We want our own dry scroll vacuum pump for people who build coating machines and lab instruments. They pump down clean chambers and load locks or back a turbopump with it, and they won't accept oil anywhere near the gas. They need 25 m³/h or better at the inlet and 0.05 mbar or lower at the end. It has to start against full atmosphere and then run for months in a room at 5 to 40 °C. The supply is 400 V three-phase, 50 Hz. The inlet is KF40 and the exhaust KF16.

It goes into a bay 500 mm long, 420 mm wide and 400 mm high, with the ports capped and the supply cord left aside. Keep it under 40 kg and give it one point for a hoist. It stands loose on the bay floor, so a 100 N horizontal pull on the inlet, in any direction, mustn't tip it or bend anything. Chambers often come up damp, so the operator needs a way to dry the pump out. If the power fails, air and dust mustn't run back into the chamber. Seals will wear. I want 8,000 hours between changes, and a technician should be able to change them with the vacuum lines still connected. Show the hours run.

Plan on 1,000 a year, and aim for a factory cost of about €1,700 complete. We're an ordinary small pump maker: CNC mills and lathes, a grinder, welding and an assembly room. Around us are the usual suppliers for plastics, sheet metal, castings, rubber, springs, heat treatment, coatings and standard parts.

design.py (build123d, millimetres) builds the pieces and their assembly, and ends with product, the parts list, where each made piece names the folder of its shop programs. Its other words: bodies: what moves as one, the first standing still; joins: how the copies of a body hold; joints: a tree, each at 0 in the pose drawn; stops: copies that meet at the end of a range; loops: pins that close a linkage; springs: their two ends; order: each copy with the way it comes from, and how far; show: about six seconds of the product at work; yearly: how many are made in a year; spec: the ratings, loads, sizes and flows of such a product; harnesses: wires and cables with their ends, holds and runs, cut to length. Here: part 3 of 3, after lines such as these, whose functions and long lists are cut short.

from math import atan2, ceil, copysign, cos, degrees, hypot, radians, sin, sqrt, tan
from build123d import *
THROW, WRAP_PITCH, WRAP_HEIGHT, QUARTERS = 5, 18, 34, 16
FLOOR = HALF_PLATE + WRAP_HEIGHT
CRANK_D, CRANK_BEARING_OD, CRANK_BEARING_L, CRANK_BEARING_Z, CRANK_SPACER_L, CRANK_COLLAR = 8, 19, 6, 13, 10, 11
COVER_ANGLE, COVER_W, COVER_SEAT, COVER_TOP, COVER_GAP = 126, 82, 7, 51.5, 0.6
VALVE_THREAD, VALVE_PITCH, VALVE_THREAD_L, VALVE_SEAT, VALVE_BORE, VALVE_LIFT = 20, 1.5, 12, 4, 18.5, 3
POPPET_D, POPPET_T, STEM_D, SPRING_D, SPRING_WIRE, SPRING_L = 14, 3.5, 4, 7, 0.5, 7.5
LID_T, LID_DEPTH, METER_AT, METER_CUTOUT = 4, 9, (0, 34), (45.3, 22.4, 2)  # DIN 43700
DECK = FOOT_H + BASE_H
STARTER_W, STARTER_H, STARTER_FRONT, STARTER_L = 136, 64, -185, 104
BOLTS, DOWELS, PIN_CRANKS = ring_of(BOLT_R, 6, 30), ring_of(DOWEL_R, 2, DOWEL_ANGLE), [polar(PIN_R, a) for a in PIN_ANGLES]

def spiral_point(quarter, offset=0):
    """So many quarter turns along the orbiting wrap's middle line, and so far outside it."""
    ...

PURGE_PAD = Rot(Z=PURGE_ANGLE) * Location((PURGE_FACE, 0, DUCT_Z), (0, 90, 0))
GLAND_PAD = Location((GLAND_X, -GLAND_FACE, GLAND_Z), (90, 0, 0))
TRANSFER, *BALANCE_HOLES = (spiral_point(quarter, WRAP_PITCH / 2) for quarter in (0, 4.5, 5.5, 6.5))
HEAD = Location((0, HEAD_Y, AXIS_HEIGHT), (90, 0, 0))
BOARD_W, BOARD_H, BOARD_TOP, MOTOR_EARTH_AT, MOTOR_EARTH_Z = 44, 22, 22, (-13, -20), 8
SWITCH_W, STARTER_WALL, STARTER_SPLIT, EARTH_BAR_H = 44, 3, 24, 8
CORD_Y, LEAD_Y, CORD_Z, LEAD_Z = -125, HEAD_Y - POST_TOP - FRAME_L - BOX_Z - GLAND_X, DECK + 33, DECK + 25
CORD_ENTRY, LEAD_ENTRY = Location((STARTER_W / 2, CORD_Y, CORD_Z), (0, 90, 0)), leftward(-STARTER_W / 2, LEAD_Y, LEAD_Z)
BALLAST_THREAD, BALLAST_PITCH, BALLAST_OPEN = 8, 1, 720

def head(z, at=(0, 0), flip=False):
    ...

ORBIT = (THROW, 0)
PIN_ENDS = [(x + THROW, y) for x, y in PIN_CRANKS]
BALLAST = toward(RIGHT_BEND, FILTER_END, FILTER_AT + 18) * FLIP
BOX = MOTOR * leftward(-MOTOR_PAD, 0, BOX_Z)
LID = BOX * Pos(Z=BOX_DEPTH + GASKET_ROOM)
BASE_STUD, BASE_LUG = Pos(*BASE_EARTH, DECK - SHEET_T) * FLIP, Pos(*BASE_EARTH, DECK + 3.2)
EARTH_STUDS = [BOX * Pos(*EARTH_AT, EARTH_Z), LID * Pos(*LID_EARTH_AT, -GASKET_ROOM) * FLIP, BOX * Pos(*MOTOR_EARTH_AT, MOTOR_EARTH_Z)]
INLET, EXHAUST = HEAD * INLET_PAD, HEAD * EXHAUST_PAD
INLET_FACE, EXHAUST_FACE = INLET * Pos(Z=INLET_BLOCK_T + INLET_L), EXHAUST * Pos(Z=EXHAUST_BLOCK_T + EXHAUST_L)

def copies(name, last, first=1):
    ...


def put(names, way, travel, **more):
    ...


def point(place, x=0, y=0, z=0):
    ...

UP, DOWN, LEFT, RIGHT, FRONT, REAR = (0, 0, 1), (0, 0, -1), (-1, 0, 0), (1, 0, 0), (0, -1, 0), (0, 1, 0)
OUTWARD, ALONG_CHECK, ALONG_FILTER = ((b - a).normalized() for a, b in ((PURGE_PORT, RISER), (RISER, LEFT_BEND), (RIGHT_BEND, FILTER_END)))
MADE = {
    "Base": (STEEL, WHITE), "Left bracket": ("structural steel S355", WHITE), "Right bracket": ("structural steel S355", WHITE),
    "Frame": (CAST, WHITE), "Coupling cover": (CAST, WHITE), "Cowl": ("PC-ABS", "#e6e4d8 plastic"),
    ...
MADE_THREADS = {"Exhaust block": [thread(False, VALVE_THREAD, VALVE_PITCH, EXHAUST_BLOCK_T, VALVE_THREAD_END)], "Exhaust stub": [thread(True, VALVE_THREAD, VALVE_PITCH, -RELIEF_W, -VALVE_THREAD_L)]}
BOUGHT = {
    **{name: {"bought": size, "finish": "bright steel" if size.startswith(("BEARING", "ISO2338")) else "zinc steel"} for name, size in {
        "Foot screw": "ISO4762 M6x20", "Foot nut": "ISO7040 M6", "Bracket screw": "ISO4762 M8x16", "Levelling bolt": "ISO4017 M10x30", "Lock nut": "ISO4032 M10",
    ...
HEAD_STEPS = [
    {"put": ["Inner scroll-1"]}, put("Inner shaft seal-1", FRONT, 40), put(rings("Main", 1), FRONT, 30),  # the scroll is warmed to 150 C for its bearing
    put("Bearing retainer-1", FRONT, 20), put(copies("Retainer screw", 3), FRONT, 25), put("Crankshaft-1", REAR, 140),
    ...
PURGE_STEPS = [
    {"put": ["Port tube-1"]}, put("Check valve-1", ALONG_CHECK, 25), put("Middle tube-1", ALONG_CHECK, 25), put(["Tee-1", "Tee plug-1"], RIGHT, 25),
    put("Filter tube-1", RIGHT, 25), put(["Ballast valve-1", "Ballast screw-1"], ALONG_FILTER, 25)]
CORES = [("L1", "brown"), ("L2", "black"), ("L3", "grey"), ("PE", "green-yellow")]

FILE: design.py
def terminals(on, at, out, row, pitch=9):
    return {"on": on, "by": "ferrule", "at": at, "out": out, "row": row, "pitch": pitch}


def four_core(start, end):
    return {"kind": "4x1.0 grey cable", "d": 7, "from": start, "to": end, "cores": [[net, str(k), str(k), colour, 1.9 * (net != "PE")] for k, (net, colour) in enumerate(CORES, 1)]}


def tails(start, phases, earth):
    return [[net, f"{start}.{k}", f"{earth}.1" if net == "PE" else f"{phases}.{k}", f"1.0 mm2 {colour}", 1.9 * (net != "PE")] for k, (net, colour) in enumerate(CORES, 1)]


def lug(stud, at, out, row):
    return {"on": stud, "by": "ring M4", "at": at, "out": out, "row": row}


def earth_way(y, out):
    return terminals("Earth bar-1", [out[0] * SWITCH_W / 2, y, DECK + STARTER_WALL + EARTH_BAR_H / 2], out, REAR)


def earth_lead(name, after, source, length, stud):
    return {"name": f"{name} earth lead", "after": after, "ends": {"earth": source, "stud": stud}, "runs": [["earth", length, "stud"]], "wires": [["PE", "earth.1", "stud.1", "1.0 mm2 green-yellow"]]}


BOX_ENTRY, SWITCH_SIDE = BOX * GLAND_PAD, (SWITCH_W - STARTER_W) / 2
HARNESSES = [
    {"name": "Mains cord", "after": "Gland-1",  # it goes on for 3 m to a fused three-phase outlet
     "ends": {"supply": {"by": "open", "at": [415, -174, 3.5], "out": [-0.98, 0.2, 0]}, "jacket": {"by": "strip", "at": point(CORD_ENTRY, z=-12), "along": LEFT},
              "line": terminals("Starter-1", point(CORD_ENTRY, z=SWITCH_SIDE), RIGHT, UP), "earth": earth_way(LEAD_Y, RIGHT)},
     "holds": {"gland": {"by": "Gland-1", "at": point(CORD_ENTRY, z=7), "along": LEFT}},
     "runs": [["supply", 353, [310, -152, 4], [228, -135, 18], [165, -130, 56], "gland", 19, "jacket"], {"via": ["jacket", 30, "line"], "cover": "sleeve"}, ["jacket", 54, "earth"]],
     "cables": [four_core("supply", "jacket")], "wires": tails("jacket", "line", "earth")},
    {"name": "Motor cable", "after": "Gland-2",
     "ends": {"load": terminals("Starter-1", point(LEAD_ENTRY, z=SWITCH_SIDE), LEFT, UP), "earth": earth_way(CORD_Y, LEFT), "lower": {"by": "strip", "at": point(LEAD_ENTRY, z=-12), "along": LEFT},
              "upper": {"by": "strip", "at": point(BOX_ENTRY, z=-12), "along": UP}, "motor": terminals("Motor-1", point(BOX, 6, -BOARD_H / 2, 18), DOWN, FRONT),
              "frame": lug("Earth screw-3", point(EARTH_STUDS[2], z=1), (0, 0.6, -0.8), LEFT)},
     "holds": {"out": {"by": "Gland-2", "at": point(LEAD_ENTRY, z=7), "along": LEFT}, "in": {"by": "Gland-3", "at": point(BOX_ENTRY, z=7), "along": UP}},
     "runs": [{"via": ["load", 30, "lower"], "cover": "sleeve"}, ["earth", 54, "lower"], ["lower", 19, "out", 86, "in", 19, "upper"], ["upper", 70, "motor"], ["upper", 84, "frame"]],
     "cables": [four_core("lower", "upper")], "wires": tails("lower", "load", "earth") + tails("upper", "motor", "frame")},
    earth_lead("Base", "Gland-2", earth_way(LEAD_Y, LEFT), 60, lug("Earth stud-1", point(BASE_LUG), REAR, UP)),
    earth_lead("Lid", "Lid gasket-1", lug("Earth screw-1", point(EARTH_STUDS[0], z=1), UP, LEFT), 110, lug("Earth screw-2", point(EARTH_STUDS[1], z=1), UP, RIGHT)),
    {"name": "Hour meter leads", "after": "Lid gasket-1",
     "ends": {"motor": terminals("Motor-1", point(BOX, -10, BOARD_H / 2, 15), UP, FRONT), "meter": terminals("Hour meter-1", point(LID, 12, METER_AT[1] - 11.1, LID_DEPTH - 19), DOWN, FRONT)},
     "runs": [["motor", 130, point(BOX, 10, 42, 15), point(BOX, 42, 15, 24), "meter"]],
     "wires": [[net, f"motor.{k}", f"meter.{k}", f"0.75 mm2 {colour}", 0.01] for k, (net, colour) in enumerate(CORES[:2], 1)]}]

product = {
    "name": "Dry scroll vacuum pump",
    "yearly": 1000,
    "pieces": {**{name: {"folder": name.lower().replace(" ", "_"), "material": material, "finish": finish, **({"threads": MADE_THREADS[name]} if name in MADE_THREADS else {})}
                  for name, (material, finish) in MADE.items()}, **BOUGHT},
    "bodies": {
        "frame": ["Base-1"],
        "crank": ["Crankshaft-1", "Motor shaft-1", "Main bearing inner-1", "End bearing needles-1", "Drive key-1", "Fan key-1", "Spider-1",
                  *[c for name in ("Hub bearing needles", "Shaft spacer", "Counterweight", "Fan", "End washer", "End screw", "Coupling hub", "Set screw") for c in copies(name, 2)]],
        "orbiter": ["Orbiting scroll-1", *copies("Orbiting tip seal", 2), *copies("Orbiting cushion", 2), *copies("Hub bearing cup", 2), *copies("Hub seal", 2), *copies("Pin bearing outer", 6)],
        **{f"pin crank {k}": [f"Pin crank-{k}", f"Crank spacer-{k}", f"Crank washer-{k}", f"Crank nut-{k}", f"Pin nut-{k}",
                              *[c for name in ("Crank bearing inner", "Pin bearing inner", "Pin shim") for c in copies(name, 2 * k, 2 * k - 1)]] for k in (1, 2, 3)},
        "poppet": ["Poppet-1", "Poppet washer-1"],
        "ballast screw": ["Ballast screw-1"]},
    "joins": [
        *[[c, "Inner scroll-1", "press"] for c in ("Inner shaft seal-1", "Main bearing outer-1", *copies("Dowel", 4))],
        *[[c, "Outer scroll-1", "press"] for c in ("Outer shaft seal-1", "End bearing cup-1")],
        *[[c, "Orbiting scroll-1", "press"] for c in (*copies("Hub bearing cup", 2), *copies("Hub seal", 2), *copies("Pin bearing outer", 6))],
        *[[f"Crank bearing inner-{k}", f"Pin crank-{(k + 1) // 2}", "press"] for k in range(1, 7)],
        *[[f"{end} nut-{k}", f"Pin crank-{k}", "glue"] for k in (1, 2, 3) for end in ("Crank", "Pin")],
        *[[f"End screw-{k}", "Crankshaft-1", "glue"] for k in (1, 2)], *[[f"Set screw-{k}", f"Coupling hub-{k}", "glue"] for k in (1, 2)],  # a thread locker that can be undone
        ["Main bearing inner-1", "Crankshaft-1", "press"], ["Inlet stub-1", "Inlet plate-1", "weld"], ["Hour meter-1", "Box lid-1", "snap"], ["Poppet washer-1", "Poppet-1", "snap"],
        *[[f"{port} clamp-{k}", f"{port} {part}-1", "clamp"] for port in ("Inlet", "Exhaust") for part in ("stub", "blank") for k in (1, 2)],
        *[[f"{tube} tube-1", f"{fitting}-1", "crimp"] for tube, fittings in (("Port", ("Purge connector", "Check valve")), ("Middle", ("Check valve", "Tee")), ("Filter", ("Tee", "Ballast valve"))) for fitting in fittings],
        ["Tee plug-1", "Tee-1", "crimp"]],  # each crimp is a ferrule under a nut, and can be undone
    "joints": [
        {"name": "crank", "type": "hinge", "on": "frame", "moves": "crank", "at": point(HEAD), "axis": REAR},
        {"name": "orbit", "type": "hinge", "on": "crank", "moves": "orbiter", "at": point(HEAD, THROW), "axis": REAR},
        *[{"name": f"pin crank {k}", "type": "hinge", "on": "frame", "moves": f"pin crank {k}", "at": point(HEAD, *at, CRANK_BEARING_Z), "axis": REAR} for k, at in enumerate(PIN_CRANKS, 1)],
        {"name": "exhaust valve", "type": "slide", "on": "frame", "moves": "poppet", "at": point(EXHAUST, z=VALVE_SEAT), "axis": LEFT, "range": [0, VALVE_LIFT]},
        {"name": "ballast", "type": "screw", "on": "frame", "moves": "ballast screw", "at": point(BALLAST), "axis": list(ALONG_FILTER), "pitch": BALLAST_PITCH, "range": [0, BALLAST_OPEN]}],
    "stops": [{"joint": "exhaust valve", "at": 0, "between": ["Poppet washer-1", "Exhaust block-1"]}, {"joint": "exhaust valve", "at": VALVE_LIFT, "between": ["Poppet-1", "Exhaust stub-1"]},
              {"joint": "ballast", "at": 0, "between": ["Ballast screw-1", "Ballast valve-1"]}],
    "loops": [{"between": ["orbiter", f"pin crank {k}"], "at": point(HEAD, *at), "axis": REAR} for k, at in enumerate(PIN_ENDS, 1)],
    "springs": [{"copy": "Valve spring-1", "from": ["poppet", point(EXHAUST, z=VALVE_SEAT + POPPET_T)], "to": ["frame", point(EXHAUST, z=VALVE_SEAT + POPPET_T + SPRING_L)]}],
    "harnesses": HARNESSES,
    "order": [
        {"put": ["Base-1"]}, put(copies("Washer", 4), UP, 30), put(copies("Lock nut", 4), UP, 30), put(copies("Levelling bolt", 4), UP, 35), put(copies("Lock nut", 8, 5), DOWN, 15),
        put(["Left bracket-1", "Right bracket-1"], UP, 20), put(copies("Foot screw", 6), UP, 120), put(copies("Foot nut", 6), DOWN, 30),
        put("Frame-1", REAR, 120), put(copies("Bracket screw", 4), FRONT, 25), put("Eye bolt-1", UP, 50),
        {"group": "motor", "steps": [{"put": ["Motor-1", "Motor shaft-1", "Rating plate-1"]}, put("Coupling hub-2", REAR, 40), put("Set screw-2", RIGHT, 20)]},
        put("@motor", FRONT, 60), put(copies("Motor screw", 4), REAR, 110),
        {"group": "head", "steps": HEAD_STEPS}, put("@head", REAR, 90), put(copies("Frame screw", 6), FRONT, 35),
        put("Exhaust O-ring-1", LEFT, 20), put("Exhaust block-1", LEFT, 20), put(copies("Port screw", 6, 5), LEFT, 45),
        {"group": "valve", "steps": [{"put": ["Exhaust stub-1"]}, *[put(f"{name}-1", RIGHT, 30) for name in ("Stub O-ring", "Valve spring", "Poppet", "Poppet washer")]]},
        put("@valve", LEFT, 35), put("Inlet O-ring-1", LEFT, 35), put("Inlet block-1", LEFT, 35),
        put(["Inlet screen-1", "Inlet O-ring-2"], LEFT, 20), {"group": "inlet", "steps": [{"put": ["Inlet plate-1"]}, put("Inlet stub-1", LEFT, 20)]},
        put("@inlet", LEFT, 40), put(copies("Port screw", 4), LEFT, 80),
        put("Purge O-ring-1", OUTWARD, 30), put("Purge connector-1", OUTWARD, 30),
        put("Cowl-1", REAR, 220), put(copies("Cowl screw", 4), FRONT, 35), put("Coupling cover-1", (HEAD * Rot(Z=COVER_ANGLE)).x_axis.direction, 70), put(copies("Cover screw", 2), FRONT, 25),
        {"group": "purge", "steps": PURGE_STEPS}, put("@purge", OUTWARD, 60),
        put("Box O-ring-1", LEFT, 40), put("Terminal box-1", LEFT, 40), put(copies("Box screw", 4), LEFT, 70),
        put(["Earth lock washer-1", "Earth lock washer-3"], LEFT, 50), put(["Earth screw-1", "Earth screw-3"], LEFT, 55), put("Gland-3", DOWN, 20),
        put(["Starter-1", "Earth bar-1"], FRONT, 130), put(copies("Starter screw", 2), DOWN, 25), {"put": copies("Starter nut", 2), "path": [[0, 0, 9], [0, -70, 0]]},
        put("Earth lock washer-4", DOWN, 25), put("Earth stud-1", DOWN, 25), *[{"put": [c], "path": [[0, 0, 13], [0, -70, 0]]} for c in ("Earth nut-1", "Earth lock nut-1")],
        put("Gland-1", RIGHT, 20), put("Gland-2", LEFT, 20), put(["Starter cover-1", "Starter boot-1", "Stop button-1"], FRONT, 50),
        put("Lid gasket-1", LEFT, 20),
        {"group": "lid", "steps": [{"put": ["Box lid-1"]}, put("Meter gasket-1", LEFT, 20), put("Hour meter-1", LEFT, 35), put("Earth lock washer-2", RIGHT, 20), put("Earth screw-2", RIGHT, 20)]},
        put("@lid", LEFT, 40), put(copies("Lid screw", 4), LEFT, 25),
        *[step for port, back in (("Inlet", 35), ("Exhaust", 24)) for step in (
            put([f"{port} centring ring-1", f"{port} centring seal-1"], LEFT, 20), put(f"{port} blank-1", LEFT, 20),
            {"put": [f"{port} clamp-1"], "path": [[0, back, 0], [0, 0, -70]]}, put(f"{port} clamp-2", FRONT, 30), put(f"{port} clamp bolt-1", DOWN, 20))]],  # a clamp comes hinged and is swung shut
    "show": [{"move": {"crank": 360, "exhaust valve": VALVE_LIFT, "ballast": BALLAST_OPEN}, "seconds": 1.5}, {"move": {"crank": 1800}, "seconds": 3.5, "steady": True},
             {"move": {"exhaust valve": 0, "ballast": 0}, "seconds": 1}],
    "spec": {
        "mates": [["Inlet stub-1", "KF40 flange", point(INLET_FACE), LEFT], ["Exhaust stub-1", "KF16 flange", point(EXHAUST_FACE), LEFT]],
        "vacuum": ["Inner scroll-1", "Outer scroll-1", "Orbiting scroll-1", "Inlet block-1", "Inlet plate-1", "Inlet stub-1", "Inlet screen-1", "Case O-ring-1",
                   *[c for name in ("Inlet O-ring", "Fixed tip seal", "Orbiting tip seal", "Fixed cushion", "Orbiting cushion") for c in copies(name, 2)],
                   *[c for name in ("Pin crank", "Bearing spacer", "Crank spacer", "Crank washer", "Crank nut", "Pin nut", "Crank cap") for c in copies(name, 3)],
                   *[c for name in ("Crank bearing inner", "Crank bearing outer", "Pin bearing inner", "Pin bearing outer", "Pin shim", "Cap screw") for c in copies(name, 6)]],
        "mbar": 0.01, "range_c": [5, 40], "rpm": 1425, "volts": 400, "watts": 750,
        "loads": [{"joint": "crank", "newton_metres": 5}],
        "flows": [  # closed pockets carry the gas from the first two passages to the third
            {"of": "air", "in": point(INLET_FACE, z=-10), "out": point(HEAD, *spiral_point(QUARTERS, 2), FLOOR / 2)},
            {"of": "air", "in": point(BALLAST, z=-20), "out": point(HEAD * PURGE_PAD, z=-30), "open": {"ballast": BALLAST_OPEN}, "shut": {"ballast": 0}},
            {"of": "air", "bar": 0.8, "in": point(head(FLOOR / 2, ORBIT), *TRANSFER), "out": point(EXHAUST_FACE, z=-8), "open": {"exhaust valve": VALVE_LIFT}, "shut": {"exhaust valve": 0}}]}}
